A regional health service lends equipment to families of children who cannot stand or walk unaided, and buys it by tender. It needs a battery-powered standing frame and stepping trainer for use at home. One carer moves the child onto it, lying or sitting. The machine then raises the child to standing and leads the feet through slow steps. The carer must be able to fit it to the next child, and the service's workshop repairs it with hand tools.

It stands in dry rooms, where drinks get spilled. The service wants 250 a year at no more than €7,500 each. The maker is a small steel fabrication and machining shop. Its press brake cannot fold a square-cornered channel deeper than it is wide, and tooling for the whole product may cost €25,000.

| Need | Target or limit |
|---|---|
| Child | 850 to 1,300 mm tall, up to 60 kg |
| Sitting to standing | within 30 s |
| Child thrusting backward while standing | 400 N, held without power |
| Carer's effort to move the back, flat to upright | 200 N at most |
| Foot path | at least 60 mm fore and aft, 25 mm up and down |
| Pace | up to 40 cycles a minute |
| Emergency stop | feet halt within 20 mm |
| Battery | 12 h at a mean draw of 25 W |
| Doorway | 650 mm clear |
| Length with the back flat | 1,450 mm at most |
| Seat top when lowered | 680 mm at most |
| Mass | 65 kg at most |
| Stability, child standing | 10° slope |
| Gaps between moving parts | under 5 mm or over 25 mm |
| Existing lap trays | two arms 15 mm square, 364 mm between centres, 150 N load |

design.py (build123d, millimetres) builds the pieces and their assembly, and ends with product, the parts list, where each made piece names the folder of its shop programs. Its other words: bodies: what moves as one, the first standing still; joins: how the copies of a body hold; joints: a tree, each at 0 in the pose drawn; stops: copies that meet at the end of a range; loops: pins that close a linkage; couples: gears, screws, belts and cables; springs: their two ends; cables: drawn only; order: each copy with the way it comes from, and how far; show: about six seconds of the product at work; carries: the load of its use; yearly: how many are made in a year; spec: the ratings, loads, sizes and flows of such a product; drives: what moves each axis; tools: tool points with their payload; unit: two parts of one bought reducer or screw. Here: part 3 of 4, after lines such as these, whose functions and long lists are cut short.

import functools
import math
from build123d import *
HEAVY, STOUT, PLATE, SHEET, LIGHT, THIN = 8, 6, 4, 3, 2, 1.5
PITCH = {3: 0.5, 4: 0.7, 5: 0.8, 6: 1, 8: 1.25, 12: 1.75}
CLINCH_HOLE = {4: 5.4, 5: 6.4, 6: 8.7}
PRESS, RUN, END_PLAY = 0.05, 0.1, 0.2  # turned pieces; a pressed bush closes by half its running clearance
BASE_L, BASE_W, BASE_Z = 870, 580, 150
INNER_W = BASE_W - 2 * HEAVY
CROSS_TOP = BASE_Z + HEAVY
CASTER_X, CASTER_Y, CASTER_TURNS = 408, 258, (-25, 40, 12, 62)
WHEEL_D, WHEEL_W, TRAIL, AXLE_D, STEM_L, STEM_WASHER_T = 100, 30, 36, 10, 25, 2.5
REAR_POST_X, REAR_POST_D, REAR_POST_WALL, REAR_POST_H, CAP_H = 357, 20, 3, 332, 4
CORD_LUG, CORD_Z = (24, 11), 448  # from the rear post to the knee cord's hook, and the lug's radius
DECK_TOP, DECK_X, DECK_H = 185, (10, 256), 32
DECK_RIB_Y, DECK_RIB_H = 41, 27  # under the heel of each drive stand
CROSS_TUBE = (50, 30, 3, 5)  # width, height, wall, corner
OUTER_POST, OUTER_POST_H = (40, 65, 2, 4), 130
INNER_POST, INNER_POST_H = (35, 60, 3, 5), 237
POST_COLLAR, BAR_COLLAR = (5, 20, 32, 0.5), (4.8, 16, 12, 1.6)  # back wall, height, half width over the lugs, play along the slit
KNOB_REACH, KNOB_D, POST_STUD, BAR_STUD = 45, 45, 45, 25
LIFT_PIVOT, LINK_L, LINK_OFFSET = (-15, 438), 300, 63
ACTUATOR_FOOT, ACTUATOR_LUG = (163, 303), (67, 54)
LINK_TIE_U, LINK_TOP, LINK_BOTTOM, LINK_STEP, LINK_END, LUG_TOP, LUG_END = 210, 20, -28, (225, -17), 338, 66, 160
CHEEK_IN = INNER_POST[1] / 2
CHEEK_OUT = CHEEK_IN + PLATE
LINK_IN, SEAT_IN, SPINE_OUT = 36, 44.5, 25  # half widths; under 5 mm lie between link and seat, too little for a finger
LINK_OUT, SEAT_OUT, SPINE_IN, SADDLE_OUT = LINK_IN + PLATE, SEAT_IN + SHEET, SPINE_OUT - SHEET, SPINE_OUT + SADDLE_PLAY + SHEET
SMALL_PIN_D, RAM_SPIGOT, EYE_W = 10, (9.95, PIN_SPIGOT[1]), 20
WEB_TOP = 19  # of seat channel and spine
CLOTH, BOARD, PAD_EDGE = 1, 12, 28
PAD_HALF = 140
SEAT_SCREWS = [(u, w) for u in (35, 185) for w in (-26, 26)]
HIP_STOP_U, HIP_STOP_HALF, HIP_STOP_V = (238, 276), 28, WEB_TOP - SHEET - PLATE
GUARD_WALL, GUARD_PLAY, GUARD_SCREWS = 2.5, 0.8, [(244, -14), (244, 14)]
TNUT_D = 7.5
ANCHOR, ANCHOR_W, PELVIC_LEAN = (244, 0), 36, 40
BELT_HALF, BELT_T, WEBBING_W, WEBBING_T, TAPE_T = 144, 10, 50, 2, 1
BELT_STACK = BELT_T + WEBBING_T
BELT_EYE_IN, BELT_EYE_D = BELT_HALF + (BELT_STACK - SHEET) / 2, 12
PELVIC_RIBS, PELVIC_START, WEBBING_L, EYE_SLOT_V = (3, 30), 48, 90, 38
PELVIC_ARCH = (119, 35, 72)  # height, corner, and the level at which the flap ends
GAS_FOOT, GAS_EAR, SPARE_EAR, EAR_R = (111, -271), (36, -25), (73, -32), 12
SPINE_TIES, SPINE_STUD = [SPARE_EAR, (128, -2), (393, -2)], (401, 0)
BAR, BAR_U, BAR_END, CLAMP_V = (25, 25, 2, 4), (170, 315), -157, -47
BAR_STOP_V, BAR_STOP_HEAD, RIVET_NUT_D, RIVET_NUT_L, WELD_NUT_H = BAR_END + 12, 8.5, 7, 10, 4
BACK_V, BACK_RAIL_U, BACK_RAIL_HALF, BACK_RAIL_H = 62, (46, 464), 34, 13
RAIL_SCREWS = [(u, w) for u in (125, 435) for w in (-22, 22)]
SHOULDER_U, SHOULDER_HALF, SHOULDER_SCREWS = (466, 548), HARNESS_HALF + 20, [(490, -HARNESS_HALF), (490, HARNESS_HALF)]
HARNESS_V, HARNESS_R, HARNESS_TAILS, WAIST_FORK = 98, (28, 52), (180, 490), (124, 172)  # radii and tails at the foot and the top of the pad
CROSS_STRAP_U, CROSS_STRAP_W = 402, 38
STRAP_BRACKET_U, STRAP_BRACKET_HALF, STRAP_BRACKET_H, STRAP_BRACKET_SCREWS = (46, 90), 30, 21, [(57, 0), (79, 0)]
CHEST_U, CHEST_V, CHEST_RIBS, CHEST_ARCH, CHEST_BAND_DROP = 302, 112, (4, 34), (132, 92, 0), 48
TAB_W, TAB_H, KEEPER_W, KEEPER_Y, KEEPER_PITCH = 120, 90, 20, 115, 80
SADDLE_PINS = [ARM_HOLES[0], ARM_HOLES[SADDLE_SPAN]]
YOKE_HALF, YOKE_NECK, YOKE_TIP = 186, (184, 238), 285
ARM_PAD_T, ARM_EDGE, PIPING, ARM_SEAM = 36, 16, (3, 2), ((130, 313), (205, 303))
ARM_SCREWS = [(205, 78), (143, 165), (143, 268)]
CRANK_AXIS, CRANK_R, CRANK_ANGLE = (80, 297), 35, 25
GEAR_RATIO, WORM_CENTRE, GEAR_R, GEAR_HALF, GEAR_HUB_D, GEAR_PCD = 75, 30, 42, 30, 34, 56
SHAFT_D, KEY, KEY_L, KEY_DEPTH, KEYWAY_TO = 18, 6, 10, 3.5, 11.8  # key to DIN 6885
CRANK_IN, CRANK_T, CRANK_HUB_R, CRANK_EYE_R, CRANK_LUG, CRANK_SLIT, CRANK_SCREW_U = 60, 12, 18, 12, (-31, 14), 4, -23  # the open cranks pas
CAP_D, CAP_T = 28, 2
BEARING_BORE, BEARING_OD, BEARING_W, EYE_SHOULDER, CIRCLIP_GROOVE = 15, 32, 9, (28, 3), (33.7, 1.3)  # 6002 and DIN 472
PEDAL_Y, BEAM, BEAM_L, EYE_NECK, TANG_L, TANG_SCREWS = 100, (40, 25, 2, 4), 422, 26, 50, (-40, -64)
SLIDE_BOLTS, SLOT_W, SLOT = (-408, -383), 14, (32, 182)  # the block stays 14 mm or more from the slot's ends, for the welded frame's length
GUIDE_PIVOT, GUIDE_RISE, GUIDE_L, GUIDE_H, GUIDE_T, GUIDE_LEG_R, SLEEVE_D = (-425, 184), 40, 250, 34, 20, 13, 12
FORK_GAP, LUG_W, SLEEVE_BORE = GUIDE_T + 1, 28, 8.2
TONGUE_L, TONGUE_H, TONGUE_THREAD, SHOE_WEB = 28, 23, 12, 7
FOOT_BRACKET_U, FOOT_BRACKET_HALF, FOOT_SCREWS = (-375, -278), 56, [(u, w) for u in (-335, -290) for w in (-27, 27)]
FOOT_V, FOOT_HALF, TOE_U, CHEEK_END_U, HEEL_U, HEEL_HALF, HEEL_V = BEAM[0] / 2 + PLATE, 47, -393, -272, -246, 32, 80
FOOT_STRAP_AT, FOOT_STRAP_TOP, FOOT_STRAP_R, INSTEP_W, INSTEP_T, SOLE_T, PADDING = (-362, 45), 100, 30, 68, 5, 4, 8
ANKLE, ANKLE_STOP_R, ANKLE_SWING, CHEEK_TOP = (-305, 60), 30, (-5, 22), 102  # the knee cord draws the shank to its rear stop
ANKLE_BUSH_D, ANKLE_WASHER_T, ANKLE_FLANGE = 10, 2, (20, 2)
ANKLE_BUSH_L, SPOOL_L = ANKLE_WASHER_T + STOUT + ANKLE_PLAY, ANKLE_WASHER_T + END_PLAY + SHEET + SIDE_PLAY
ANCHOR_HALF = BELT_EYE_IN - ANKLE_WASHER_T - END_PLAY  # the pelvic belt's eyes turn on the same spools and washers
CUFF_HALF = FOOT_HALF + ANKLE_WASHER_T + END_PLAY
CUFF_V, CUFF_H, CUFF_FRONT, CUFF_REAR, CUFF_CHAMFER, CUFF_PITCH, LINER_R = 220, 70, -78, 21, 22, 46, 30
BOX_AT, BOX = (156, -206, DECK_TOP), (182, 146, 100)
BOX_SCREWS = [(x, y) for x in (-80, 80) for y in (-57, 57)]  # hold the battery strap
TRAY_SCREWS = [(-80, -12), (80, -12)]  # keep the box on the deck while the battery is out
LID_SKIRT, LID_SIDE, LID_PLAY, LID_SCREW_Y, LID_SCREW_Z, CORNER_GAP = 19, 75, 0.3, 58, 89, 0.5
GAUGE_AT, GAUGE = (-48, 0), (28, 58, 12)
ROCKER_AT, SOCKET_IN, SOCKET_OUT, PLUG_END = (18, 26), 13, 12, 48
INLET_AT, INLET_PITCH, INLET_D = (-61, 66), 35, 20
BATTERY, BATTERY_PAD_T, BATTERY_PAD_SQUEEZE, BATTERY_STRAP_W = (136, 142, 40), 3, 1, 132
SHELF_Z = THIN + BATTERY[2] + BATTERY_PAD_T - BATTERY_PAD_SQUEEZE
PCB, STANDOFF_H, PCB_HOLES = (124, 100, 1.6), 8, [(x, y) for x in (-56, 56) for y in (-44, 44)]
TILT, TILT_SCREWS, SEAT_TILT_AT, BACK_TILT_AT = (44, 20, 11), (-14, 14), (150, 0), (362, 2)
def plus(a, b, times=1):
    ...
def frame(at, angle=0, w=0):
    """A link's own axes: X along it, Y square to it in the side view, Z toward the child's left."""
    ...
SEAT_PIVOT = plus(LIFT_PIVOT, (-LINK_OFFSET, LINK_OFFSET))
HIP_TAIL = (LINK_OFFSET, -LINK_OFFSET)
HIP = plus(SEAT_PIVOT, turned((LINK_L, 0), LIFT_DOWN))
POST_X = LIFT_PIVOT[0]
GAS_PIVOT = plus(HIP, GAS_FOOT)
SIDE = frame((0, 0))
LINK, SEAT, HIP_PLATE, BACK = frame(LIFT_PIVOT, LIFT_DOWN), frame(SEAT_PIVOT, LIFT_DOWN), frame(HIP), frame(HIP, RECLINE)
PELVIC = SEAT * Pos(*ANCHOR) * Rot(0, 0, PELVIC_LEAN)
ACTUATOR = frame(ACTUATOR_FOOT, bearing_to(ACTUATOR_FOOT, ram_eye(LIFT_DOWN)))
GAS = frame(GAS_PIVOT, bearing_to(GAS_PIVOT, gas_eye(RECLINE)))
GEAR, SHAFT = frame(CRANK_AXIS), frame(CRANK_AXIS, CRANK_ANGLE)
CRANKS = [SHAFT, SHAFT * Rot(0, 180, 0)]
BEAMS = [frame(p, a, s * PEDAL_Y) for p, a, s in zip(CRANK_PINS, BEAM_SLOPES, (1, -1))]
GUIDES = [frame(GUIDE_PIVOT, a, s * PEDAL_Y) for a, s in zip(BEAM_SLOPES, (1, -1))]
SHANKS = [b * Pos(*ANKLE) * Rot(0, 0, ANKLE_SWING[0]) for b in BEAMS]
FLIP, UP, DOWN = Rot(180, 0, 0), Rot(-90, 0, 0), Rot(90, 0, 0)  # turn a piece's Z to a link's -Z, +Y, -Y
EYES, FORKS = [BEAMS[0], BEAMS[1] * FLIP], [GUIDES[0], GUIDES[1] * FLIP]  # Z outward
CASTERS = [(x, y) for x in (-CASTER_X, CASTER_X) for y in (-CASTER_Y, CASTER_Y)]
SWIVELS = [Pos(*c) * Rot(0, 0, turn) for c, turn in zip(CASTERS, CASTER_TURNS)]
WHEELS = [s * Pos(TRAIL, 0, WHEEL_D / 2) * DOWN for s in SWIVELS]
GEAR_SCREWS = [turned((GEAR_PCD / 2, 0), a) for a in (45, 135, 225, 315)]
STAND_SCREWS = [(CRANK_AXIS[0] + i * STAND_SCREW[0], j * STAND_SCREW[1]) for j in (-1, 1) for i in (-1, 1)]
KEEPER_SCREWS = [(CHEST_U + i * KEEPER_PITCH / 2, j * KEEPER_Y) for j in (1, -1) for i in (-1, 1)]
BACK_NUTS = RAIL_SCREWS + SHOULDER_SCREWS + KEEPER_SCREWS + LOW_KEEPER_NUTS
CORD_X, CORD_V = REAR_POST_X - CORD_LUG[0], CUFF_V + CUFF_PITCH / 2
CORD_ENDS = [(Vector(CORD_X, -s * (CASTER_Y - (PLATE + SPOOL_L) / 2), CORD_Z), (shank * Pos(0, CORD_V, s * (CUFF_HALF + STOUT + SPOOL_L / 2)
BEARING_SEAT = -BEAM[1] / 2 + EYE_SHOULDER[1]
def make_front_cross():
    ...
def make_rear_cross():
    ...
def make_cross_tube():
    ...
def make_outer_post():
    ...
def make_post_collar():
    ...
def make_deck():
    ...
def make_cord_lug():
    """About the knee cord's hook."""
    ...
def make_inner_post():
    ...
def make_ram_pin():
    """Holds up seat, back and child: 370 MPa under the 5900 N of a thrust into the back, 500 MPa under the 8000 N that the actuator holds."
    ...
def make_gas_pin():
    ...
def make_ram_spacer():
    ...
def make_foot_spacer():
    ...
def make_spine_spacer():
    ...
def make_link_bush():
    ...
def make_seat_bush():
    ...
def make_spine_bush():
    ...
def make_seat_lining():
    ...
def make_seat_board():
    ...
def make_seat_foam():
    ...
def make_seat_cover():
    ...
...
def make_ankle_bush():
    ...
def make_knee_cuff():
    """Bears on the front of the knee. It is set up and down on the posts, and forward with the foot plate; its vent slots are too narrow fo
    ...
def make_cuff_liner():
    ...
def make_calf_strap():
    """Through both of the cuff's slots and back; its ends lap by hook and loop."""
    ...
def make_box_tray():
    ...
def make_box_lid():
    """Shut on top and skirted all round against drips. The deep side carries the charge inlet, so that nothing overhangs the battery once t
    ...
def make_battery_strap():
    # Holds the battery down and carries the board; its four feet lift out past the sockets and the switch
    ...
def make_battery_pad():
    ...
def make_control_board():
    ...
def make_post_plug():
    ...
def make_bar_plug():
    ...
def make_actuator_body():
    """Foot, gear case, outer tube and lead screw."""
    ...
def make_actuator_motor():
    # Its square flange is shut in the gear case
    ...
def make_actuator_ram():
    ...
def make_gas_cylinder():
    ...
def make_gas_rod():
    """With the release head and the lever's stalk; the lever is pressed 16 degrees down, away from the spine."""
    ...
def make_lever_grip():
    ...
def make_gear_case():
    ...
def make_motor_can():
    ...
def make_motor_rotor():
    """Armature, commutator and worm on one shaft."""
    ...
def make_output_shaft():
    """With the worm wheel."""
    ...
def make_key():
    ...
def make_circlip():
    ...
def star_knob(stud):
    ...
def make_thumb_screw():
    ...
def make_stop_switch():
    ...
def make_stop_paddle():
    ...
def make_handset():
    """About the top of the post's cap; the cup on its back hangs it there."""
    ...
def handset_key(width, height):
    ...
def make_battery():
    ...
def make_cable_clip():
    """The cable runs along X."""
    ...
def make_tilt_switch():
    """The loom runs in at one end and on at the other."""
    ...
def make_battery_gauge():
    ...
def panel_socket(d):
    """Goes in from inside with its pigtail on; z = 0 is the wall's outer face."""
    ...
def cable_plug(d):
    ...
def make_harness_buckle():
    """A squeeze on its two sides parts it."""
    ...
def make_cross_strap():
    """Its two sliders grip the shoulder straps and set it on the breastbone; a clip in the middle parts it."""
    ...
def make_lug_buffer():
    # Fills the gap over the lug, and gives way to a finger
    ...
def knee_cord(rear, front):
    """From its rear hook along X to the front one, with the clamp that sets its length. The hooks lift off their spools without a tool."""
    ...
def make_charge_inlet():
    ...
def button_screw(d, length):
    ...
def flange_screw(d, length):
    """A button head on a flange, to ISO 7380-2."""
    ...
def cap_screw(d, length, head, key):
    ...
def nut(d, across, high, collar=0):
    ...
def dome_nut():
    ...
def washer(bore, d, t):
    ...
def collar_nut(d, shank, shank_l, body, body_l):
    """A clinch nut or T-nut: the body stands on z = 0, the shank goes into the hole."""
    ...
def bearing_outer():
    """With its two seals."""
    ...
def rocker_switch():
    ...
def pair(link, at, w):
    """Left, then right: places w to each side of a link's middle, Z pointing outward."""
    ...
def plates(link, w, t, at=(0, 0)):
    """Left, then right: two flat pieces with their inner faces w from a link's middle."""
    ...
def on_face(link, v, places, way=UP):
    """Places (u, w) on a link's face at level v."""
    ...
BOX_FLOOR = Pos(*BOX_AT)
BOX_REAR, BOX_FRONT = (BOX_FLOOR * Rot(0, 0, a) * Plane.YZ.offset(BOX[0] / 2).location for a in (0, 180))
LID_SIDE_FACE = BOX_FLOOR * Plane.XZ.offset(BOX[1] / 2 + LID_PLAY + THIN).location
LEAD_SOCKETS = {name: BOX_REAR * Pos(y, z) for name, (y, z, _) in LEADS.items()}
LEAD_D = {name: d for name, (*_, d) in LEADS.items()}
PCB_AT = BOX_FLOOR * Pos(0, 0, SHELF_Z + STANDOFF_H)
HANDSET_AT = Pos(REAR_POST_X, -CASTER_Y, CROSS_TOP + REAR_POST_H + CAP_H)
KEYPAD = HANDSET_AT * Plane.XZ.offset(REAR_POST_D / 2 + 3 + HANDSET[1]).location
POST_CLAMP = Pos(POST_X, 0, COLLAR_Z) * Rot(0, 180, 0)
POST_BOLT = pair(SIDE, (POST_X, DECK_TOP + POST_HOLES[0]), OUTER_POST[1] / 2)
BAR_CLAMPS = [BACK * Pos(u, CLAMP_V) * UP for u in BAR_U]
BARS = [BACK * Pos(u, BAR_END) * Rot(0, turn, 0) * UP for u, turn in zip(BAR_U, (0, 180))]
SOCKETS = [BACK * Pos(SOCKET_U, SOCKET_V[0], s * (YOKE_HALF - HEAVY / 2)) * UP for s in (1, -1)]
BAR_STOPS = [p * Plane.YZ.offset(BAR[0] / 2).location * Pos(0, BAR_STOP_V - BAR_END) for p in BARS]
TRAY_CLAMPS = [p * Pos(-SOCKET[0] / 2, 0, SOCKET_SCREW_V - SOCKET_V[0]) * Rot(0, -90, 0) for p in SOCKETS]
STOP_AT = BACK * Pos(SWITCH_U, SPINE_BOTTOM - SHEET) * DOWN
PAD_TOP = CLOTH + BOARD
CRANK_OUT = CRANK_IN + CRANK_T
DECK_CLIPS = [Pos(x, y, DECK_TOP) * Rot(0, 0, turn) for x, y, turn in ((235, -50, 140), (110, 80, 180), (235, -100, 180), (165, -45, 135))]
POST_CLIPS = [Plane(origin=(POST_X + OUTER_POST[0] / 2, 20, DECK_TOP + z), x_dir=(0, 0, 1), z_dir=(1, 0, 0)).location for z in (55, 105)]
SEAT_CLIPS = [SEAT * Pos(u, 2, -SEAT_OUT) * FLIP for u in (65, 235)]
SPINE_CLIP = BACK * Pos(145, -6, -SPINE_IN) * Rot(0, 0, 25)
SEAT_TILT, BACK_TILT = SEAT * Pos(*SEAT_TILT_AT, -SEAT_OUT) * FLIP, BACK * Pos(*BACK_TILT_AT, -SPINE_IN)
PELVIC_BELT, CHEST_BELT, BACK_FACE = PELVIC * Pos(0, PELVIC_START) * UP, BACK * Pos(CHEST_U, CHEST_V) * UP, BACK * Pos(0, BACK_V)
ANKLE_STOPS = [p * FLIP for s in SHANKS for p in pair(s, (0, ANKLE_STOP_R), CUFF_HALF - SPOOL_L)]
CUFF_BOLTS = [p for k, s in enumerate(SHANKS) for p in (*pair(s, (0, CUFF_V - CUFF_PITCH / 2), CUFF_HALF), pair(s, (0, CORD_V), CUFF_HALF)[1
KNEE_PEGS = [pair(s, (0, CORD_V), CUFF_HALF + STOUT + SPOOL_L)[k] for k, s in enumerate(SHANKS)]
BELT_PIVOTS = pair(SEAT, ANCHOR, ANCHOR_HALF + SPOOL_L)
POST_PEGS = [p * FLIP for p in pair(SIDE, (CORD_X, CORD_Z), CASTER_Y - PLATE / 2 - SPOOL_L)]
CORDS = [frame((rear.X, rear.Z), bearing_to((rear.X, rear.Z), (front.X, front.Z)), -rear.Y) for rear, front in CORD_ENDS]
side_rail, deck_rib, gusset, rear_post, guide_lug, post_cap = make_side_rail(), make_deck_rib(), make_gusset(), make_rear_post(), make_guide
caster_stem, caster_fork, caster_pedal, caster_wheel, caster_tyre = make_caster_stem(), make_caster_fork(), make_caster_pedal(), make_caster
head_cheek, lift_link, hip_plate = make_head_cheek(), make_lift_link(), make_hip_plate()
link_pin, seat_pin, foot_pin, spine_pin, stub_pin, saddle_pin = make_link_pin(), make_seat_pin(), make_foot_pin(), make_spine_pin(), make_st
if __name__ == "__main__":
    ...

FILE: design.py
    link_bush, seat_bush, spine_bush = make_link_bush(), make_seat_bush(), make_spine_bush()
    ram_spacer, foot_spacer, spine_spacer, spine_ear = make_ram_spacer(), make_foot_spacer(), make_spine_spacer(), make_spine_ear()
    pelvic_strap, bar_sleeve, bar_collar, back_bar, chest_tab, tab_keeper = make_pelvic_strap(), make_bar_sleeve(), make_bar_collar(), make_back_bar(), make_chest_tab(), make_tab_keeper()
    tray_socket, thumb_screw, arm_lining, arm_board = make_tray_socket(), make_thumb_screw(), make_arm_lining(), make_arm_board()
    drive_stand, key, crank, crank_pin, pin_cap, circlip = make_drive_stand(), make_key(), make_crank(), make_crank_pin(), make_pin_cap(), make_circlip()
    beam_eye, pedal_beam, guide, slide_block, guide_sleeve = make_beam_eye(), make_pedal_beam(), make_guide(), make_slide_block(), make_guide_sleeve()
    foot_bracket, foot_plate, sole, heel_pad, foot_strap = make_foot_bracket(), make_foot_plate(), make_sole(), make_heel_pad(), make_foot_strap()
    knee_post, ankle_bush, knee_cuff, cuff_liner = make_knee_post(), make_ankle_bush(), make_knee_cuff(), make_cuff_liner()
    bar_knob, caster_nut, big_key, small_key = star_knob(BAR_STUD), dome_nut(), handset_key(22, 13), handset_key(18, 9)
    cord_lug, spool, instep_pad, calf_strap, lug_buffer, tilt_switch = make_cord_lug(), make_spool(), make_instep_pad(), make_calf_strap(), make_lug_buffer(), make_tilt_switch()
    belt_eye, shoulder_strap, seat_piping, back_piping, arm_piping = make_belt_eye(), make_shoulder_strap(), make_seat_piping(), make_back_piping(), make_arm_piping()
    harness_buckle, box_stitch = make_harness_buckle(), make_box_stitch()
    t_nut, lock_nut, big_lock_nut = collar_nut(6, TNUT_D, 9, 19, 1.3), nut(6, 10, 5.2, 1.8), nut(8, 13, 6.8, 2.4)
    guide_shoe, bar_plug, cable_clip = make_guide_shoe(), make_bar_plug(), make_cable_clip()
    clinch = {d: collar_nut(d, CLINCH_HOLE[d], 0.9, body, high) for d, body, high in ((4, 7.9, 2), (5, 8.7, 2), (6, 11, 4))}
    inner_ring, outer_ring = washer(BEARING_BORE, 20.4, BEARING_W), bearing_outer()

    assembly = Compound(children=[
        *[p * side_rail for p in plates(SIDE, INNER_W / 2, HEAVY, (0, BASE_Z))],  # Side rail
        Pos(0, 0, BASE_Z) * make_front_cross(),  # Front cross-1
        Pos(0, 0, BASE_Z) * make_rear_cross(),  # Rear cross-1
        frame((POST_X, DECK_TOP - CROSS_TUBE[1] / 2)) * make_cross_tube(),  # Cross tube-1
        Pos(0, 0, DECK_TOP) * make_deck(),  # Deck-1
        *[frame((sum(DECK_X) / 2, DECK_TOP - SHEET), 0, s * DECK_RIB_Y) * deck_rib for s in (1, -1)],  # Deck rib
        Pos(POST_X, 0, DECK_TOP) * make_outer_post(),  # Outer post-1
        *[Pos(POST_X, s * OUTER_POST[1] / 2, DECK_TOP) * Rot(0, 0, s * 90) * DOWN * gusset for s in (-1, 1)],  # Gusset
        POST_CLAMP * make_post_collar(),  # Post collar-1
        *[Pos(REAR_POST_X, s * CASTER_Y, CROSS_TOP) * rear_post for s in (-1, 1)],  # Rear post
        *[Pos(REAR_POST_X, s * CASTER_Y, CROSS_TOP + REAR_POST_H) * post_cap for s in (-1, 1)],  # Post cap
        *[frame((CORD_X, CORD_Z), 0, s * CASTER_Y) * cord_lug for s in (1, -1)],  # Cord lug
        *[p * guide_lug for s in (1, -1) for p in plates(frame(GUIDE_PIVOT, 0, s * PEDAL_Y), FORK_GAP / 2, PLATE)],  # Guide lug
        POST_CLAMP * Pos(KNOB_REACH, -POST_COLLAR[2]) * DOWN * star_knob(POST_STUD),  # Post knob-1
        *[Pos(*c) * caster_stem for c in CASTERS],  # Caster stem
        *[s * caster_fork for s in SWIVELS],  # Caster fork
        *[s * caster_pedal for s in SWIVELS],  # Caster pedal

        *[w * caster_wheel for w in WHEELS],  # Caster wheel
        *[w * caster_tyre for w in WHEELS],  # Caster tyre
        *[Pos(*c, CROSS_TOP) * washer(13, 24, STEM_WASHER_T) for c in CASTERS],  # Caster washer
        *[Pos(*c, CROSS_TOP + STEM_WASHER_T) * washer(12.2, 21.1, STEM_WASHER_T) for c in CASTERS],  # Spring washer
        *[Pos(*c, CROSS_TOP + 2 * STEM_WASHER_T) * caster_nut for c in CASTERS],  # Caster nut

        Pos(POST_X, 0, DECK_TOP) * make_inner_post(),  # Inner post-1
        Pos(POST_X, 0, DECK_TOP + INNER_POST_H) * make_post_plug(),  # Post plug-1
        POST_BOLT[0] * button_screw(8, 75),  # Post bolt-1
        POST_BOLT[1] * big_lock_nut,  # Post nut-1
        *[p * head_cheek for p in plates(SIDE, CHEEK_IN, PLATE, LIFT_PIVOT)],  # Head cheek
        *[p * lift_link for p in plates(LINK, LINK_IN, PLATE)],  # Lift link
        *[p * hip_plate for p in plates(HIP_PLATE, CHEEK_IN, PLATE)],  # Hip plate
        *[p * link_bush for p in pair(SIDE, LIFT_PIVOT, CHEEK_OUT) + pair(HIP_PLATE, HIP_TAIL, CHEEK_OUT)],  # Link bush
        *[p * seat_bush for p in pair(SIDE, SEAT_PIVOT, CHEEK_OUT) + pair(SIDE, HIP, CHEEK_OUT)],  # Seat bush
        *[p * spine_bush for p in pair(SIDE, HIP, SPINE_OUT)],  # Spine bush
        *[LINK * Pos(u, 0) * link_pin for u in (0, LINK_TIE_U)],  # Link pin
        *[p * FLIP * stub_pin for p in pair(LINK, (LINK_L, 0), LINK_IN)],  # Stub pin
        *[LINK * Pos(0, 0, s * (LINK_IN + PLATE / 2)) * lug_buffer for s in (1, -1)],  # Lug buffer
        *[SEAT * Pos(u, 0) * seat_pin for u in (0, LINK_L)],  # Seat pin
        *[p * flange_screw(8, 16) for u in (0, LINK_TIE_U, LINK_L) for p in pair(LINK, (u, 0), LINK_OUT)],  # Pivot screw
        *[p * flange_screw(8, 16) for u in (0, LINK_L) for p in pair(SEAT, (u, 0), SEAT_OUT)],  # Pivot screw
        *[p * flange_screw(8, 16) for at in (ACTUATOR_FOOT, GAS_PIVOT) for p in pair(SIDE, at, CHEEK_OUT)],  # Pivot screw
        ACTUATOR * make_actuator_body(),  # Actuator body-1
        ACTUATOR * make_actuator_motor(),  # Actuator motor-1
        ACTUATOR * make_actuator_ram(),  # Actuator ram-1
        LINK * Pos(*ACTUATOR_LUG) * make_ram_pin(),  # Ram pin-1
        *[p * ram_spacer for p in pair(LINK, ACTUATOR_LUG, EYE_W / 2 + END_PLAY / 2)],  # Ram spacer
        *[frame(at) * foot_pin for at in (ACTUATOR_FOOT, GAS_PIVOT)],  # Foot pin
        *[p * foot_spacer for at in (ACTUATOR_FOOT, GAS_PIVOT) for p in pair(SIDE, at, EYE_W / 2 + END_PLAY / 2)],  # Foot spacer
        *[p * flange_screw(6, 16) for p in pair(LINK, ACTUATOR_LUG, LINK_OUT)],  # Pin screw
        GAS * make_gas_cylinder(),  # Gas cylinder-1
        GAS * make_gas_rod(),  # Gas rod-1
        GAS * make_lever_grip(),  # Lever grip-1

        SEAT * make_seat_channel(),  # Seat channel-1
        SEAT * Pos(*ANCHOR) * make_belt_anchor(),  # Belt anchor-1
        SEAT * Pos(0, WEB_TOP - SHEET) * DOWN * make_hip_stop(),  # Hip stop-1
        SEAT * Pos(LINK_L, 0) * make_hip_guard(),  # Hip guard-1
        *[p * button_screw(4, 8) for p in on_face(SEAT, HIP_STOP_V - SHEET, GUARD_SCREWS, DOWN)],  # Guard screw
        *[p * tilt_switch for p in (SEAT_TILT, BACK_TILT)],  # Tilt switch
        *[p * Pos(u, 0, -SHEET) * FLIP * button_screw(4, 12) for p in (SEAT_TILT, BACK_TILT) for u in TILT_SCREWS],  # Tilt screw
        SEAT * Pos(0, WEB_TOP) * UP * make_seat_lining(),  # Seat lining-1
        SEAT * Pos(0, WEB_TOP + CLOTH) * UP * make_seat_board(),  # Seat board-1
        SEAT * Pos(0, WEB_TOP) * UP * make_seat_foam(),  # Seat foam-1
        SEAT * Pos(0, WEB_TOP) * UP * make_seat_cover(),  # Seat cover-1
        *[p * seat_piping for p in plates(SEAT, PAD_HALF, PIPING[1], (0, WEB_TOP))],  # Seat piping
        *[p * t_nut for p in on_face(SEAT, WEB_TOP + PAD_TOP, SEAT_SCREWS)],  # T-nut
        *[p * button_screw(6, 16) for p in on_face(SEAT, WEB_TOP - SHEET, SEAT_SCREWS, DOWN)],  # Pad screw
        PELVIC_BELT * make_pelvic_belt(),  # Pelvic belt-1
        PELVIC_BELT * make_pelvic_band(),  # Pelvic band-1
        PELVIC_BELT * belt_tape(WEBBING_W, PELVIC_ARCH, 0),  # Pelvic hook tape-1
        PELVIC_BELT * belt_tape(WEBBING_W, PELVIC_ARCH, 1),  # Pelvic loop tape-1
        PELVIC_BELT * make_pelvic_flap_band(),  # Pelvic flap band-1
        PELVIC_BELT * make_pelvic_flap(),  # Pelvic flap-1
        *[PELVIC * Pos(0, 0, s * (BELT_EYE_IN + SHEET / 2)) * pelvic_strap for s in (1, -1)],  # Pelvic strap
        PELVIC_BELT * flap_binding(PELVIC_RIBS, PELVIC_ARCH),  # Pelvic binding-1
        *[p * box_stitch for p in pair(PELVIC, (0, (PELVIC_START + WEBBING_L) / 2), BELT_HALF + BELT_STACK + WEBBING_T)],  # Box stitch
        *[p * belt_eye for p in plates(PELVIC, BELT_EYE_IN, SHEET)],  # Belt eye
        *[p * washer(10.5, 20, ANKLE_WASHER_T) for p in pair(SEAT, ANCHOR, ANCHOR_HALF)],  # Belt washer
        *[p * Pos(0, 0, ANKLE_FLANGE[1]) * button_screw(6, 25) for p in BELT_PIVOTS],  # Belt screw
        *[p * FLIP * lock_nut for p in pair(SEAT, ANCHOR, ANCHOR_HALF - STOUT)],  # Belt nut

        BACK * make_spine(),  # Spine-1
        *[p * spine_ear for p in plates(BACK, SPINE_IN, SHEET)],  # Spine ear
        *[BACK * Pos(u, WEB_TOP - SHEET) * DOWN * bar_sleeve for u in BAR_U],  # Bar sleeve
        *[p * bar_collar for p in BAR_CLAMPS],  # Bar collar
        *[p * Pos(KNOB_REACH, -BAR_COLLAR[2]) * DOWN * bar_knob for p in BAR_CLAMPS],  # Bar knob
        BACK * Pos(0, WEB_TOP) * UP * make_belt_plate(),  # Belt plate-1
        STOP_AT * Pos(0, 0, -SHEET) * make_switch_plate(),  # Switch plate-1
        STOP_AT * make_stop_switch(),  # Stop switch-1
        STOP_AT * make_stop_paddle(),  # Stop paddle-1
        STOP_AT * Pos(0, 0, -SHEET) * FLIP * nut(22, 25, 4),  # Switch nut-1
        *[p * button_screw(4, 16) for p in on_face(BACK, WEB_TOP - SHEET, [SPINE_STUD], DOWN)],  # Spine stud
        *[p * nut(4, 7, 3.2) for p in on_face(BACK, WEB_TOP, [SPINE_STUD])],  # Stud nut
        BACK * Pos(*GAS_EAR) * make_gas_pin(),  # Gas pin-1
        *[BACK * Pos(*at) * spine_pin for at in SPINE_TIES],  # Spine pin
        *[BACK * Pos(*at) * saddle_pin for at in SADDLE_PINS],  # Saddle pin
        *[p * spine_spacer for p in pair(BACK, GAS_EAR, EYE_W / 2 + END_PLAY / 2)],  # Spine spacer
        *[p * flange_screw(6, 16) for at in [GAS_EAR, *SPINE_TIES, *SADDLE_PINS] for p in pair(BACK, at, SADDLE_OUT if at in SADDLE_PINS else SPINE_OUT)],  # Pin screw
        *[p * back_bar for p in BARS],  # Back bar
        *[p * FLIP * bar_plug for p in BARS],  # Bar plug
        *[p * FLIP * washer(5, RIVET_NUT_D, RIVET_NUT_L) for p in BAR_STOPS],  # Rivet nut
        *[p * cap_screw(5, 10, BAR_STOP_HEAD, 4) for p in BAR_STOPS],  # Bar stop
        BACK_FACE * make_back_rail(),  # Back rail-1
        BACK_FACE * make_strap_bracket(),  # Strap bracket-1
        *[p * clinch[5] for p in on_face(BACK, BACK_V - LIGHT, STRAP_BRACKET_SCREWS, DOWN)],  # Clinch nut M5
        BACK_FACE * make_waist_strap(),  # Waist strap-1
        BACK_FACE * Pos(0, LIGHT + WEBBING_T) * UP * make_waist_keeper(),  # Waist keeper-1
        *[p * button_screw(5, 12) for p in on_face(BACK_FACE, 2 * LIGHT + WEBBING_T, STRAP_BRACKET_SCREWS)],  # Bracket screw
        BACK_FACE * make_shoulder_anchor(),  # Shoulder anchor-1
        *[BACK_FACE * Pos(0, 0, w) * shoulder_strap for _, w in SHOULDER_SCREWS],  # Shoulder strap
        BACK_FACE * Pos(0, -LIGHT - WEBBING_T) * DOWN * make_shoulder_keeper(),  # Shoulder keeper-1
        *[p * button_screw(6, 20) for p in on_face(BACK_FACE, -2 * LIGHT - WEBBING_T, SHOULDER_SCREWS, DOWN)],  # Harness screw
        *[BACK_FACE * Pos(0, HARNESS_V + WEBBING_T, w) * UP * harness_buckle for _, w in SHOULDER_SCREWS],  # Harness buckle
        BACK_FACE * Pos(CROSS_STRAP_U, HARNESS_V) * make_cross_strap(),  # Cross strap-1
        BACK_FACE * UP * make_back_lining(),  # Back lining-1
        BACK_FACE * Pos(0, CLOTH) * UP * make_back_board(),  # Back board-1
        BACK_FACE * UP * make_back_foam(),  # Back foam-1
        BACK_FACE * UP * make_back_cover(),  # Back cover-1
        *[p * back_piping for p in plates(BACK_FACE, PAD_HALF, PIPING[1])],  # Back piping
        *[p * t_nut for p in on_face(BACK, BACK_V + PAD_TOP, BACK_NUTS)],  # T-nut
        *[p * button_screw(6, 16) for p in on_face(BACK, BACK_V - LIGHT, RAIL_SCREWS, DOWN) + on_face(BACK, BACK_V - WEBBING_T - LIGHT, KEEPER_SCREWS, DOWN)],  # Pad screw
        *[BACK * Pos(CHEST_U, BACK_V) * Rot(0, turn, 0) * Pos(0, 0, KEEPER_Y) * chest_tab for turn in (0, 180)],  # Chest tab
        *[p * tab_keeper for p in on_face(BACK, BACK_V - WEBBING_T, [(CHEST_U, KEEPER_Y), (CHEST_U, -KEEPER_Y)], DOWN)],  # Tab keeper
        CHEST_BELT * make_chest_belt(),  # Chest belt-1
        CHEST_BELT * make_chest_band(),  # Chest band-1
        CHEST_BELT * belt_tape(TAB_W, CHEST_ARCH, 0),  # Chest hook tape-1
        CHEST_BELT * belt_tape(TAB_W, CHEST_ARCH, 1),  # Chest loop tape-1
        CHEST_BELT * make_chest_flap_band(),  # Chest flap band-1
        CHEST_BELT * make_chest_flap(),  # Chest flap-1
        CHEST_BELT * flap_binding(CHEST_RIBS, CHEST_ARCH),  # Chest binding-1
        BACK * make_arm_saddle(),  # Arm saddle-1
        BACK * make_arm_yoke(),  # Arm yoke-1
        *[p * tray_socket for p in SOCKETS],  # Tray socket
        *[p * nut(5, 10, WELD_NUT_H) for p in TRAY_CLAMPS],  # Weld nut
        *[p * Pos(0, 0, WELD_NUT_H) * thumb_screw for p in TRAY_CLAMPS],  # Thumb screw
        *[p * arm_lining for p in plates(BACK, YOKE_HALF, CLOTH)],  # Arm lining
        *[p * arm_board for p in plates(BACK, YOKE_HALF + CLOTH, BOARD)],  # Arm board
        BACK * Pos(0, 0, YOKE_HALF) * make_left_arm_foam(),  # Left arm foam-1
        BACK * Pos(0, 0, -YOKE_HALF) * make_right_arm_foam(),  # Right arm foam-1
        BACK * Pos(0, 0, YOKE_HALF) * make_left_arm_cover(),  # Left arm cover-1
        BACK * Pos(0, 0, -YOKE_HALF) * make_right_arm_cover(),  # Right arm cover-1
        *[p * arm_piping for p in plates(BACK, YOKE_HALF + ARM_PAD_T, PIPING[1])],  # Arm piping
        *[pair(BACK, at, YOKE_HALF + PAD_TOP)[s] * t_nut for s in (0, 1) for at in ARM_SCREWS],  # T-nut
        *[pair(BACK, at, YOKE_HALF - HEAVY)[s] * FLIP * button_screw(6, 20) for s in (0, 1) for at in ARM_SCREWS],  # Arm screw

        GEAR * make_gear_case(),  # Gear case-1
        GEAR * make_motor_can(),  # Motor can-1
        GEAR * make_motor_rotor(),  # Motor rotor-1
        SHAFT * make_output_shaft(),  # Output shaft-1
        *[GEAR * Rot(0, turn, 0) * Pos(0, 0, GEAR_HALF) * drive_stand for turn in (0, 180)],  # Drive stand
        *[pair(GEAR, at, GEAR_HALF + PLATE)[s] * button_screw(6, 16) for s in (0, 1) for at in GEAR_SCREWS],  # Stand screw
        *[Pos(*at, DECK_TOP + PLATE) * button_screw(6, 12) for at in STAND_SCREWS],  # Deck screw
        *[Pos(*at, DECK_TOP - SHEET) * FLIP * clinch[6] for at in STAND_SCREWS],  # Clinch nut M6
        *[c * Pos(0, SHAFT_D / 2 - KEY_DEPTH, CRANK_IN) * key for c in CRANKS],  # Key
        *[c * Pos(0, 0, CRANK_IN) * crank for c in CRANKS],  # Crank
        *[c * Pos(CRANK_SCREW_U, CRANK_LUG[1], CRANK_IN + CRANK_T / 2) * UP * cap_screw(6, 25, 10, 5) for c in CRANKS],  # Crank screw
        *[c * Pos(CRANK_R, 0, CRANK_OUT) * crank_pin for c in CRANKS],  # Crank pin
        *[e * Pos(0, 0, BEARING_SEAT + k * BEARING_W) * inner_ring for e in EYES for k in (0, 1)],  # Bearing inner
        *[e * Pos(0, 0, BEARING_SEAT + k * BEARING_W) * outer_ring for e in EYES for k in (0, 1)],  # Bearing outer
        *[e * Pos(0, 0, BEARING_SEAT + 2 * BEARING_W) * circlip for e in EYES],  # Circlip
        *[e * Pos(0, 0, BEAM[1] / 2) * pin_cap for e in EYES],  # Pin cap
        *[e * Pos(0, 0, BEAM[1] / 2 + CAP_T) * button_screw(8, 65) for e in EYES],  # Crank bolt
        *[c * Pos(CRANK_R, 0, CRANK_IN) * FLIP * big_lock_nut for c in CRANKS],  # Crank nut
        *[e * beam_eye for e in EYES],  # Beam eye
        *[e * pedal_beam for e in EYES],  # Pedal beam
        *[e * Pos(u, 0, -BEAM[1] / 2) * FLIP * button_screw(6, 16) for e in EYES for u in TANG_SCREWS],  # Tang screw
        *[e * Pos(SLIDE_BOLTS[0], 0) * slide_block for e in EYES],  # Slide block
        *[e * Pos(u, 0, BEAM[1] / 2) * button_screw(6, 35) for e in EYES for u in SLIDE_BOLTS],  # Slide bolt
        *[e * Pos(u, 0, -BEAM[1] / 2) * FLIP * lock_nut for e in EYES for u in SLIDE_BOLTS],  # Slide nut
        *[g * guide for g in GUIDES],  # Guide
        *[g * Pos(GUIDE_L, GUIDE_RISE) * guide_shoe for g in GUIDES],  # Guide shoe
        *[g * Pos(GUIDE_L + SHOE_WEB, GUIDE_RISE) * Rot(0, 90, 0) * button_screw(5, 16) for g in GUIDES],  # Shoe screw
        *[f * Pos(0, 0, -FORK_GAP / 2) * guide_sleeve for f in FORKS],  # Guide sleeve
        *[f * Pos(0, 0, FORK_GAP / 2 + PLATE) * button_screw(8, 40) for f in FORKS],  # Fork bolt
        *[f * Pos(0, 0, -FORK_GAP / 2 - PLATE) * FLIP * big_lock_nut for f in FORKS],  # Fork nut

        *[b * Pos(0, BEAM[0] / 2) * UP * foot_bracket for b in BEAMS],  # Foot bracket
        *[b * foot_plate for b in BEAMS],  # Foot plate
        *[p * button_screw(6, 16) for b in BEAMS for p in on_face(b, FOOT_V + SHEET, FOOT_SCREWS)],  # Foot screw
        *[p * lock_nut for b in BEAMS for p in on_face(b, BEAM[0] / 2, FOOT_SCREWS, DOWN)],  # Foot nut
        *[b * Pos(0, FOOT_V + SHEET) * UP * sole for b in BEAMS],  # Sole
        *[b * Pos(HEEL_U - SHEET, 0) * Rot(0, -90, 0) * heel_pad for b in BEAMS],  # Heel pad
        *[b * Pos(FOOT_STRAP_AT[0], 0) * foot_strap for b in BEAMS],  # Foot strap
        *[b * Pos(FOOT_STRAP_AT[0], 0) * instep_pad for b in BEAMS],  # Instep pad
        *[p * washer(10.5, 20, ANKLE_WASHER_T) for b in BEAMS for p in pair(b, ANKLE, FOOT_HALF)],  # Ankle washer
        *[p * ankle_bush for b in BEAMS for p in pair(b, ANKLE, FOOT_HALF + ANKLE_BUSH_L)],  # Ankle bush
        *[p * FLIP * button_screw(6, 25) for b in BEAMS for p in pair(b, ANKLE, FOOT_HALF - SHEET)],  # Ankle screw
        *[p * lock_nut for b in BEAMS for p in pair(b, ANKLE, FOOT_HALF + ANKLE_BUSH_L + ANKLE_FLANGE[1])],  # Ankle nut
        *[p * knee_post for s in SHANKS for p in plates(s, CUFF_HALF, STOUT)],  # Knee post
        *[s * Pos(0, CUFF_V) * knee_cuff for s in SHANKS],  # Knee cuff
        *[s * Pos(0, CUFF_V) * cuff_liner for s in SHANKS],  # Cuff liner
        *[s * Pos(0, CUFF_V) * calf_strap for s in SHANKS],  # Calf strap
        *[p * Pos(0, 0, -SHEET) * FLIP * button_screw(6, 20) for p in CUFF_BOLTS],  # Cuff screw
        *[p * Pos(0, 0, STOUT) * lock_nut for p in CUFF_BOLTS],  # Cuff nut
        *[p * spool for p in ANKLE_STOPS + KNEE_PEGS + POST_PEGS + BELT_PIVOTS],  # Spool
        *[p * Pos(0, 0, ANKLE_FLANGE[1]) * button_screw(6, 25) for p in ANKLE_STOPS],  # Spool screw
        *[p * Pos(0, 0, -SPOOL_L - STOUT - SHEET) * FLIP * button_screw(6, 25) for p in KNEE_PEGS],  # Spool screw
        *[p * Pos(0, 0, ANKLE_FLANGE[1]) * button_screw(6, 20) for p in POST_PEGS],  # Lug screw
        *[p * Pos(0, 0, -SPOOL_L - STOUT) * FLIP * lock_nut for p in ANKLE_STOPS],  # Spool nut
        *[p * Pos(0, 0, ANKLE_FLANGE[1]) * lock_nut for p in KNEE_PEGS],  # Spool nut
        *[p * Pos(0, 0, -SPOOL_L - PLATE) * FLIP * lock_nut for p in POST_PEGS],  # Spool nut
        CORDS[0] * knee_cord(*CORD_ENDS[0]),  # Left knee cord-1
        CORDS[1] * knee_cord(*CORD_ENDS[1]),  # Right knee cord-1

        BOX_FLOOR * make_box_tray(),  # Box tray-1
        BOX_FLOOR * make_box_lid(),  # Box lid-1
        BOX_FLOOR * Pos(0, 0, THIN) * make_battery(),  # Battery-1
        BOX_FLOOR * Pos(0, 0, SHELF_Z - BATTERY_PAD_T) * make_battery_pad(),  # Battery pad-1
        BOX_FLOOR * make_battery_strap(),  # Battery strap-1
        *[BOX_FLOOR * Pos(*at, 2 * THIN) * button_screw(5, 10) for at in BOX_SCREWS],  # Box screw
        *[BOX_FLOOR * Pos(*at, THIN) * button_screw(5, 10) for at in TRAY_SCREWS],  # Box screw
        *[BOX_FLOOR * Pos(*at, -SHEET) * FLIP * clinch[5] for at in BOX_SCREWS + TRAY_SCREWS],  # Clinch nut M5
        *[BOX_FLOOR * Pos(*at, SHELF_Z) * washer(3, 4.2, STANDOFF_H) for at in PCB_HOLES],  # Standoff
        PCB_AT * make_control_board(),  # Control board-1
        *[PCB_AT * Pos(*at, PCB[2]) * button_screw(3, 6) for at in PCB_HOLES],  # Board screw
        *[wall * Pos(s * LID_SCREW_Y, LID_SCREW_Z, -THIN) * FLIP * clinch[4] for wall in (BOX_REAR, BOX_FRONT) for s in (-1, 1)],  # Clinch nut M4
        *[wall * Pos(s * LID_SCREW_Y, LID_SCREW_Z, THIN) * button_screw(4, 8) for wall in (BOX_REAR, BOX_FRONT) for s in (-1, 1)],  # Lid screw
        LEAD_SOCKETS["handset"] * panel_socket(LEAD_D["handset"]),  # Handset socket-1
        LEAD_SOCKETS["handset"] * nut(LEAD_D["handset"], LEAD_D["handset"] + 4, 3),  # Handset socket nut-1
        LEAD_SOCKETS["handset"] * cable_plug(LEAD_D["handset"]),  # Handset plug-1
        LEAD_SOCKETS["loom"] * panel_socket(LEAD_D["loom"]),  # Loom socket-1
        LEAD_SOCKETS["loom"] * nut(LEAD_D["loom"], LEAD_D["loom"] + 4, 3),  # Loom socket nut-1
        LEAD_SOCKETS["loom"] * cable_plug(LEAD_D["loom"]),  # Loom plug-1
        LEAD_SOCKETS["lift"] * panel_socket(LEAD_D["lift"]),  # Lift socket-1
        LEAD_SOCKETS["lift"] * nut(LEAD_D["lift"], LEAD_D["lift"] + 4, 3),  # Lift socket nut-1
        LEAD_SOCKETS["lift"] * cable_plug(LEAD_D["lift"]),  # Lift plug-1
        LEAD_SOCKETS["motor"] * panel_socket(LEAD_D["motor"]),  # Motor socket-1
        LEAD_SOCKETS["motor"] * nut(LEAD_D["motor"], LEAD_D["motor"] + 4, 3),  # Motor socket nut-1
        LEAD_SOCKETS["motor"] * cable_plug(LEAD_D["motor"]),  # Motor plug-1
        BOX_FLOOR * Pos(*GAUGE_AT, BOX[2] + THIN) * make_battery_gauge(),  # Battery gauge-1
        BOX_REAR * Pos(*ROCKER_AT) * rocker_switch(),  # Main switch-1
        LID_SIDE_FACE * Pos(*INLET_AT) * make_charge_inlet(),  # Charge inlet-1
        *[LID_SIDE_FACE * Pos(*plus(INLET_AT, (INLET_PITCH / 2, 0), s), 2.5) * button_screw(3, 8) for s in (-1, 1)],  # Inlet screw
        *[LID_SIDE_FACE * Pos(*plus(INLET_AT, (INLET_PITCH / 2, 0), s), -THIN) * FLIP * nut(3, 5.5, 2.4) for s in (-1, 1)],  # Inlet nut
        HANDSET_AT * make_handset(),  # Handset-1
        KEYPAD * Pos(-12, -26) * big_key,  # Halt key-1
        KEYPAD * Pos(12, -26) * big_key,  # Start key-1
        *[KEYPAD * Pos(x, z) * small_key for z in (-6, 12) for x in (-11, 11)],  # Arrow key
        *[p * cable_clip for p in DECK_CLIPS + POST_CLIPS + SEAT_CLIPS + [SPINE_CLIP]],  # Cable clip
    ])

# ================================================================ product
def n(name, *numbers):
    return [f"{name}-{k}" for k in numbers or (1,)]


def upto(name, last, first=1):
    return n(name, *range(first, last + 1))


def each(names, *numbers):
    return [copy for name in names.split(", ") for copy in n(name, *numbers)]


def spot(link, u=0, v=0, w=0):
    return [round(c, 3) for c in (link * Pos(u, v, w)).position]


def way(link, u, v, w=0):
    return [round(b - a, 5) for a, b in zip(link.position, (link * Pos(u, v, w)).position)]


def made(material, finish, names):
    return {name: {"folder": name.lower().replace(" ", "_"), "material": material, "finish": finish} for name in names.split(", ")}


def standard(size, names, **more):
    return {name: {"bought": size, **more} for name in names.split(", ")}


def unit(size, parts):
    return {name: {"bought": size, "finish": finish, "material": material, "grams": grams} for name, (finish, material, grams) in parts.items()}


def thread(male, d, start, end, pitch=None):
    return {"male": male, "d": d, "pitch": pitch or PITCH[d], "from": list(start), "to": list(end)}


def along_z(male, d, z0, z1, pitch=None):
    return {"threads": [thread(male, d, (0, 0, z0), (0, 0, z1), pitch)]}


def lead_set(name, pins, grams):
    """Panel socket, nut and cable plug, in the shell size that only this lead has."""
    d, nylon = LEAD_D[name], {"finish": "black plastic", "material": "PA6"}
    return {**standard(f"keyed panel socket IP68, {d} mm, {pins}, with pigtail", f"{name.title()} socket", grams=grams, **nylon, **along_z(True, d, 0, SOCKET_OUT, 1)),
            **standard(f"panel nut M{d}x1", f"{name.title()} socket nut", grams=grams / 10, **nylon, **along_z(False, d, 0, 3, 1)),
            **standard(f"keyed cable plug IP68, {d} mm, {pins}, with strain relief", f"{name.title()} plug", grams=round(1.3 * grams), **nylon, **along_z(False, d, 5, SOCKET_OUT, 1))}


BRIGHT = {"finish": "zinc steel"}
# Screws in the pins, guides, beams and drive get medium thread locker; bolts through tubes are run up only snug on their lock nuts
PIECES = {
    **made("mild steel S235", "black paint", "Side rail, Front cross, Rear cross, Cross tube, Deck, Deck rib, Outer post, Gusset, Guide lug, Inner post, Head cheek, Lift link, Hip plate, "
           "Seat channel, Spine, Bar sleeve, Belt plate, Switch plate, Back bar, Back rail, Tab keeper, Arm saddle, Tray socket, Pedal beam, Foot bracket, "
           "Cord lug, Hip stop, Belt eye, Shoulder keeper, Waist keeper"),
    **made("structural steel S355", "black paint", "Post collar, Bar collar, Rear post, Belt anchor, Spine ear, Arm yoke, Foot plate, Knee post, Knee cuff"),
    **made("steel DC01", "black paint", "Box tray, Box lid"),
    **made("galvanised steel DX51D", "zinc steel", "Battery strap"),
    **made("steel C45", "blackened steel", "Crank, Crank pin"),
    **made("steel C45", "zinc steel", "Link pin, Seat pin, Stub pin, Spine pin, Saddle pin"),
    **made("alloy steel 42CrMo4", "blackened steel", "Ram pin, Foot pin, Gas pin"),  # 44 HRC, 1250 MPa at yield: the lift bends its two with up to 500, the nearly flat back the gas pin with 580
    **made("stainless steel 303", "stainless steel", "Pin cap"),
    **made("free-cutting steel 11SMnPb30", "blackened steel", "Ankle bush, Spool"),
    **made("phosphor bronze", "bronze", "Link bush, Seat bush, Spine bush, Guide sleeve"),
    **made("acetal (POM)", "black plastic", "Ram spacer, Foot spacer, Spine spacer, Slide block, Guide shoe"),
    **made("PA12", "black plastic", "Hip guard"),
    **made("aluminium 5052-H32", "aluminium", "Drive stand, Strap bracket, Shoulder anchor"),
    **made("aluminium 6061-T6", "aluminium", "Guide"),
    **made("aluminium 6061-T6", "black paint", "Beam eye"),
    **made("plywood", "birch", "Seat board, Back board, Arm board"),
    **made("foam", "#e6dcae foam", "Seat foam, Back foam, Left arm foam, Right arm foam"),
    **made("foam", "#1d1d1f fabric", "Pelvic belt, Pelvic flap, Chest belt, Chest flap, Heel pad, Instep pad, Cuff liner"),  # foam with a cloth face
    **made("fabric", "#242322 fabric", "Seat cover, Back cover, Left arm cover, Right arm cover, Seat lining, Back lining, Arm lining, Chest tab, Chest band, Chest flap band, Pelvic band, Pelvic flap band"),
    **made("fabric", "#232a48 fabric", "Pelvic strap, Shoulder strap, Waist strap"),
    **made("rubber EPDM", "black rubber", "Sole"),
    **made("foam", "#1d1d1f foam", "Battery pad"),
    **made("FR4", "green plastic", "Control board"),
    **unit("swivel caster 100 mm, 80 kg, with total brake and M12x25 stem", {
        "Caster stem": ("zinc steel", "steel", 120), "Caster fork": ("#ece8da plastic", "PA6", 190), "Caster pedal": ("#c4c4c0 plastic", "PA6", 25),
        "Caster wheel": ("#ece8da plastic", "PP", 110), "Caster tyre": ("#77756f rubber", "TPE", 65)}),
    **unit("linear actuator 24 V 5 A, 4000 N, holds 8000 N at rest, 80 stroke, 4 mm/s, 14 mm eyes, self-locking lead screw, two end switches", {
        "Actuator body": ("#bdbab0 paint", "aluminium", 750), "Actuator motor": ("black paint", "steel", 520), "Actuator ram": ("stainless steel", "stainless steel", 230)}),
    **unit("rigid locking gas spring 14/28, 65 stroke, 2000 N extended and 2700 N compressed, holds 10 kN, slow valve, with release lever", {
        "Gas cylinder": ("black paint", "steel", 385), "Gas rod": ("chrome", "steel", 265), "Lever grip": ("black plastic", "PVC", 6)}),
    **unit("worm gearbox 75:1 with brushed motor 24 V 150 W 3000 rpm, double 18 mm shaft, Hall sensor", {
        "Gear case": ("aluminium", "aluminium", 850), "Motor can": ("zinc steel", "steel", 950), "Motor rotor": ("copper", "steel", 600), "Output shaft": ("steel", "steel", 520)}),
    **unit("latching stop switch 22 mm, normally closed, 24 V 3 A", {"Stop switch": ("black plastic", "PA6", 45), "Stop paddle": ("#e2401c plastic", "PA6", 30)}),
    **unit("wired handset, six keys, 5 V, with hanger", {
        "Handset": ("#2b2b2a plastic", "ABS", 130), "Halt key": ("#d9503c plastic", "silicone", 1), "Start key": ("#2f9a62 plastic", "silicone", 1), "Arrow key": ("#a9a9a4 plastic", "silicone", 1)}),
    **unit("lithium-ion battery pack 7S4P 25.2 V 14 Ah 20 A with protection board and thermistor", {"Battery": ("#2a5caa plastic", "PVC", 1500)}),
    **unit("charge socket, three pins, 29.4 V 2 A, oval flange", {"Charge inlet": ("black plastic", "PA6", 15)}),
    **unit("sealed battery gauge 24 V 5 mA, panel mount", {"Battery gauge": ("black plastic", "PC", 25)}),
    **standard("electronic tilt switch 24 V 0.3 A, angle set by teaching, with through contacts", "Tilt switch", finish="black plastic", material="PA6", grams=18,
               threads=[thread(False, 4, (u, 0, 0), (u, 0, TILT[2])) for u in TILT_SCREWS]),
    **lead_set("handset", "four pins of 3 A", 6), **lead_set("loom", "five pins of 5 A", 8), **lead_set("lift", "two pins of 10 A", 13), **lead_set("motor", "two pins of 30 A and three of 5 A", 20),
    **standard("side-release buckle for 25 mm webbing, ladder lock at both ends, 1 kN", "Harness buckle", finish="black plastic", material="acetal (POM)", grams=16),
    **standard("sternum strap 38 wide, with clip and two sliders for 25 mm webbing", "Cross strap", finish="#1d1d1f fabric", material="fabric", grams=25),
    **standard("sew-on hook tape 50 wide", "Pelvic hook tape", finish="#1d1d1f fabric", material="fabric", grams=5),
    **standard("sew-on loop tape 50 wide", "Pelvic loop tape", finish="#1d1d1f fabric", material="fabric", grams=5),
    **standard("sew-on hook tape 120 wide", "Chest hook tape", finish="#1d1d1f fabric", material="fabric", grams=12),
    **standard("sew-on loop tape 120 wide", "Chest loop tape", finish="#1d1d1f fabric", material="fabric", grams=12),
    **standard("hook-and-loop webbing strap 50 x 420", "Foot strap", finish="#1d1d1f fabric", material="fabric", grams=18),
    **standard("hook-and-loop webbing strap 50 x 300", "Calf strap", finish="#1d1d1f fabric", material="fabric", grams=13),
    **standard("upholstery piping 3 mm", "Seat piping, Back piping, Arm piping", finish="#1d1d1f fabric", material="fabric", grams=3),
    **standard("binding tape 25 wide", "Pelvic binding, Chest binding", finish="#1d1d1f fabric", material="fabric", grams=2),
    **standard("bonded polyester thread", "Box stitch", finish="#151a2c fabric", material="fabric", grams=0.2),
    **standard("elastic cord of latex tube 10 mm with open hooks and length clamp, free length 380, 40 N at 590", "Left knee cord, Right knee cord", finish="#2f86d0 fabric", material="rubber", grams=45),
    **standard("self-adhesive sponge rubber strip 6 x 12", "Lug buffer", finish="black rubber", material="foam", grams=2),
    **standard("ribbed tube plug 20 mm", "Post cap", finish="black plastic", material="LDPE", grams=2),
    **standard("ribbed tube plug 60 x 35", "Post plug", finish="black plastic", material="LDPE", grams=9),
    **standard("ribbed tube plug 25 x 25", "Bar plug", finish="black plastic", material="LDPE", grams=3),
    **standard("self-adhesive cable clip, 4 to 6 mm", "Cable clip", finish="black plastic", material="PA6", grams=0.5),
    **standard("star knob 45 with stud M8x25", "Bar knob", finish="black plastic", material="PA6", grams=36, **along_z(True, 8, 0, -BAR_STUD)),
    **standard("star knob 45 with stud M8x45", "Post knob", finish="black plastic", material="PA6", grams=43, **along_z(True, 8, 0, -POST_STUD)),
    **standard("knurled thumb screw M5x10", "Thumb screw", finish="black plastic", material="steel", grams=4, **along_z(True, 5, 0, -10)),
    **standard("weld nut DIN 929 M5", "Weld nut", finish="black paint", material="steel", grams=2, **along_z(False, 5, 0, WELD_NUT_H)),
    **standard("blind rivet nut M5, flush head", "Rivet nut", finish="zinc steel", material="steel", grams=2, **along_z(False, 5, 0, RIVET_NUT_L)),
    **standard("pronged T-nut M6", "T-nut", finish="zinc steel", material="steel", grams=4, **along_z(False, 6, 1.3, -9)),
    **standard("panel nut M22x1", "Switch nut", finish="zinc steel", material="brass", grams=5, **along_z(False, 22, 0, 4, 1)),
    **standard("spring washer DIN 127 M12", "Spring washer", finish="zinc steel", material="spring steel", grams=4),
    **standard("parallel key DIN 6885 6x6x10", "Key", finish="steel", material="steel", grams=3),
    **standard("internal circlip DIN 472 32x1.2", "Circlip", finish="blackened steel", material="spring steel", grams=2, flexible=True),
    **standard("flange button screw ISO 7380-2 M8x16", "Pivot screw", material="steel", grams=11, **BRIGHT, **along_z(True, 8, 0, -16)),
    **standard("flange button screw ISO 7380-2 M6x16", "Pin screw", material="steel", grams=5.5, **BRIGHT, **along_z(True, 6, 0, -16)),
    **standard("ISO7380 M8x65", "Crank bolt", **BRIGHT), **standard("ISO7380 M8x40", "Fork bolt", **BRIGHT), **standard("ISO7380 M6x20", "Cuff screw, Lug screw", **BRIGHT),
    **standard("ISO7380 M6x16", "Stand screw", **BRIGHT), **standard("ISO7380 M6x16", "Pad screw, Tang screw, Foot screw"), **standard("ISO7380 M6x12", "Deck screw", **BRIGHT),
    **standard("ISO7380 M8x75", "Post bolt"), **standard("ISO7380 M6x35", "Slide bolt", **BRIGHT), **standard("ISO7380 M6x20", "Arm screw, Harness screw"), **standard("ISO4762 M6x25", "Crank screw"), **standard("ISO4762 M5x10", "Bar stop"),
    **standard("ISO7380 M5x12", "Bracket screw"), **standard("ISO7380 M6x25", "Ankle screw, Spool screw, Belt screw"), **standard("ISO7380 M5x10", "Box screw"), **standard("ISO7380 M5x16", "Shoe screw"),
    **standard("ISO7380 M4x8", "Lid screw, Guard screw"), **standard("ISO7380 M4x12", "Tilt screw"), **standard("ISO7380 M3x6", "Board screw"), **standard("ISO7380 M3x8", "Inlet screw", **BRIGHT),
    **standard("ISO7040 M6", "Belt nut, Slide nut, Foot nut, Cuff nut, Ankle nut, Spool nut"), **standard("ISO7040 M8", "Fork nut, Post nut, Crank nut"), **standard("ISO4032 M3", "Inlet nut"),
    **standard("DIN1587 M12", "Caster nut"), **standard("ISO7089 M12", "Caster washer"), **standard("NYLON M10", "Ankle washer, Belt washer"),
    **standard("ISO7380 M4x16", "Spine stud", **BRIGHT), **standard("ISO4032 M4", "Stud nut", **BRIGHT),
    **standard("CLINCH M4", "Clinch nut M4"), **standard("CLINCH M5", "Clinch nut M5"), **standard("CLINCH M6", "Clinch nut M6"), **standard("STANDOFF M3x8", "Standoff"),
    **standard("BEARING 6002", "Bearing inner, Bearing outer"), **standard("SWITCH rocker", "Main switch"),
}
THREADS = {
    "Caster stem": along_z(True, 12, BASE_Z, BASE_Z + STEM_L)["threads"],
    "Stop switch": along_z(True, 22, 0, -12, 1)["threads"],
    "Gear case": [thread(False, 6, (*at, s * GEAR_HALF), (*at, s * (GEAR_HALF - 15))) for at in GEAR_SCREWS for s in (1, -1)],
}
for piece_name, piece_threads in THREADS.items():
    PIECES[piece_name]["threads"] = piece_threads

LEFT, RIGHT, ABOVE, BELOW, REAR, FRONT = [0, -1, 0], [0, 1, 0], [0, 0, 1], [0, 0, -1], [1, 0, 0], [-1, 0, 0]
OUTWARD = (LEFT, RIGHT)
SIDES = ("left", "right")
CASTER_NAMES = [f"{end} {side}" for end in ("front", "rear") for side in SIDES]

BODIES = {
    "base": [],
    "lift link": each("Lift link, Link pin, Stub pin, Ram spacer, Lug buffer", 1, 2) + n("Ram pin") + upto("Pivot screw", 6) + n("Pin screw", 1, 2),
    "seat": each("Seat channel, Belt anchor, Hip stop, Hip guard, Tilt switch, Seat lining, Seat board, Seat foam, Seat cover") + n("Spool", 9, 10)
            + each("Seat pin, Seat piping, Tilt screw, Guard screw, Belt washer, Belt screw, Belt nut", 1, 2) + upto("Pivot screw", 10, 7) + each("T-nut, Pad screw", 1, 2, 3, 4) + n("Cable clip", 7, 8),
    "pelvic belt": each("Pelvic belt, Pelvic band, Pelvic hook tape, Pelvic loop tape, Pelvic flap, Pelvic flap band, Pelvic binding") + each("Belt eye, Pelvic strap, Box stitch", 1, 2),
    "hip": n("Hip plate", 1, 2) + each("Link bush, Seat bush, Foot spacer", 3, 4) + n("Foot pin", 2) + n("Pivot screw", 13, 14),
    "back": each("Spine, Belt plate, Switch plate, Stop switch, Stop paddle, Switch nut, Spine stud, Stud nut, Gas pin, Arm saddle, Arm yoke, Left arm foam, Right arm foam, Left arm cover, Right arm cover")
            + each("Spine bush, Spine ear, Saddle pin, Bar sleeve, Bar collar, Bar knob, Spine spacer, Tray socket, Weld nut, Thumb screw, Arm lining, Arm board, Arm piping", 1, 2)
            + upto("Spine pin", 3) + upto("Pin screw", 14, 3) + upto("T-nut", 22, 17) + upto("Arm screw", 6) + n("Cable clip", 9) + n("Tilt switch", 2) + n("Tilt screw", 3, 4),
    "backrest": each("Back rail, Strap bracket, Shoulder anchor, Back lining, Back board, Back foam, Back cover, Chest belt, Chest band, Chest hook tape, Chest loop tape, Chest flap, Chest flap band, Chest binding")
                + each("Waist strap, Waist keeper, Shoulder keeper, Cross strap") + upto("T-nut", 16, 5) + upto("Pad screw", 12, 5)
                + each("Back bar, Bar plug, Rivet nut, Bar stop, Clinch nut M5, Bracket screw, Chest tab, Tab keeper, Back piping, Shoulder strap, Harness buckle, Harness screw", 1, 2),
    "actuator": each("Actuator body, Actuator motor"), "ram": n("Actuator ram"),
    "gas cylinder": n("Gas cylinder"), "gas rod": each("Gas rod, Lever grip"),
    "cranks": n("Output shaft") + each("Key, Crank, Crank screw, Crank pin, Pin cap, Crank bolt, Crank nut", 1, 2) + upto("Bearing inner", 4),
    "rotor": n("Motor rotor"),
}
for k, side in enumerate(SIDES, 1):
    two, four = (2 * k - 1, 2 * k), range(4 * k - 3, 4 * k + 1)
    BODIES[f"{side} guide"] = each("Guide, Guide shoe, Shoe screw", k)
    BODIES[f"{side} pedal"] = (each("Beam eye, Pedal beam, Circlip, Slide block, Foot bracket, Foot plate, Sole, Heel pad, Foot strap, Instep pad", k) + each("Foot screw, Foot nut", *four)
                               + each("Bearing outer, Tang screw, Slide bolt, Slide nut, Ankle washer, Ankle bush, Ankle screw, Ankle nut", *two))
    BODIES[f"{side} shank"] = each("Knee cuff, Cuff liner, Calf strap", k) + n("Knee post", *two) + each("Cuff screw, Cuff nut", *range(3 * k - 2, 3 * k + 1)) + each("Spool, Spool screw, Spool nut", *two, 4 + k)
for k, name in enumerate(CASTER_NAMES, 1):
    BODIES[f"{name} fork"], BODIES[f"{name} wheel"] = each("Caster fork, Caster pedal", k), each("Caster wheel, Caster tyre", k)


def join(kind, these, those):
    """Each of these with the copy that stands at its place in those, or with the only one."""
    return [[a, b, kind] for a, b in zip(these, those * len(these) if len(those) == 1 else those)]


def twice(copies):
    return [copy for copy in copies for _ in (0, 1)]


JOINS = [
    # MIG fillet welds; each collar is welded at its back only, so that it can close
    *[j for name in ("Front cross", "Rear cross", "Cross tube", "Deck") for j in join("weld", n("Side rail", 1, 2), n(name))],
    *join("weld", each("Outer post, Deck") + n("Gusset", 1, 2), n("Cross tube")), *join("weld", n("Post collar") + n("Gusset", 1, 2), n("Outer post")),
    *join("weld", n("Deck rib", 1, 2), n("Deck")),  # at both ends and under the stands; ahead of each rib both edges of the deck's flange are welded to the cross tube
    *join("weld", n("Rear post", 1, 2), n("Rear cross")), *join("weld", upto("Guide lug", 4), n("Front cross")), *join("weld", n("Cord lug", 1, 2), n("Rear post", 1, 2)),
    *join("weld", n("Bar collar", 1, 2), n("Bar sleeve", 1, 2)), *join("weld", n("Head cheek", 1, 2), n("Inner post")),
    *join("weld", each("Belt anchor, Hip stop"), n("Seat channel")), *join("weld", each("Bar sleeve, Spine ear", 1, 2) + each("Belt plate, Switch plate"), n("Spine")),
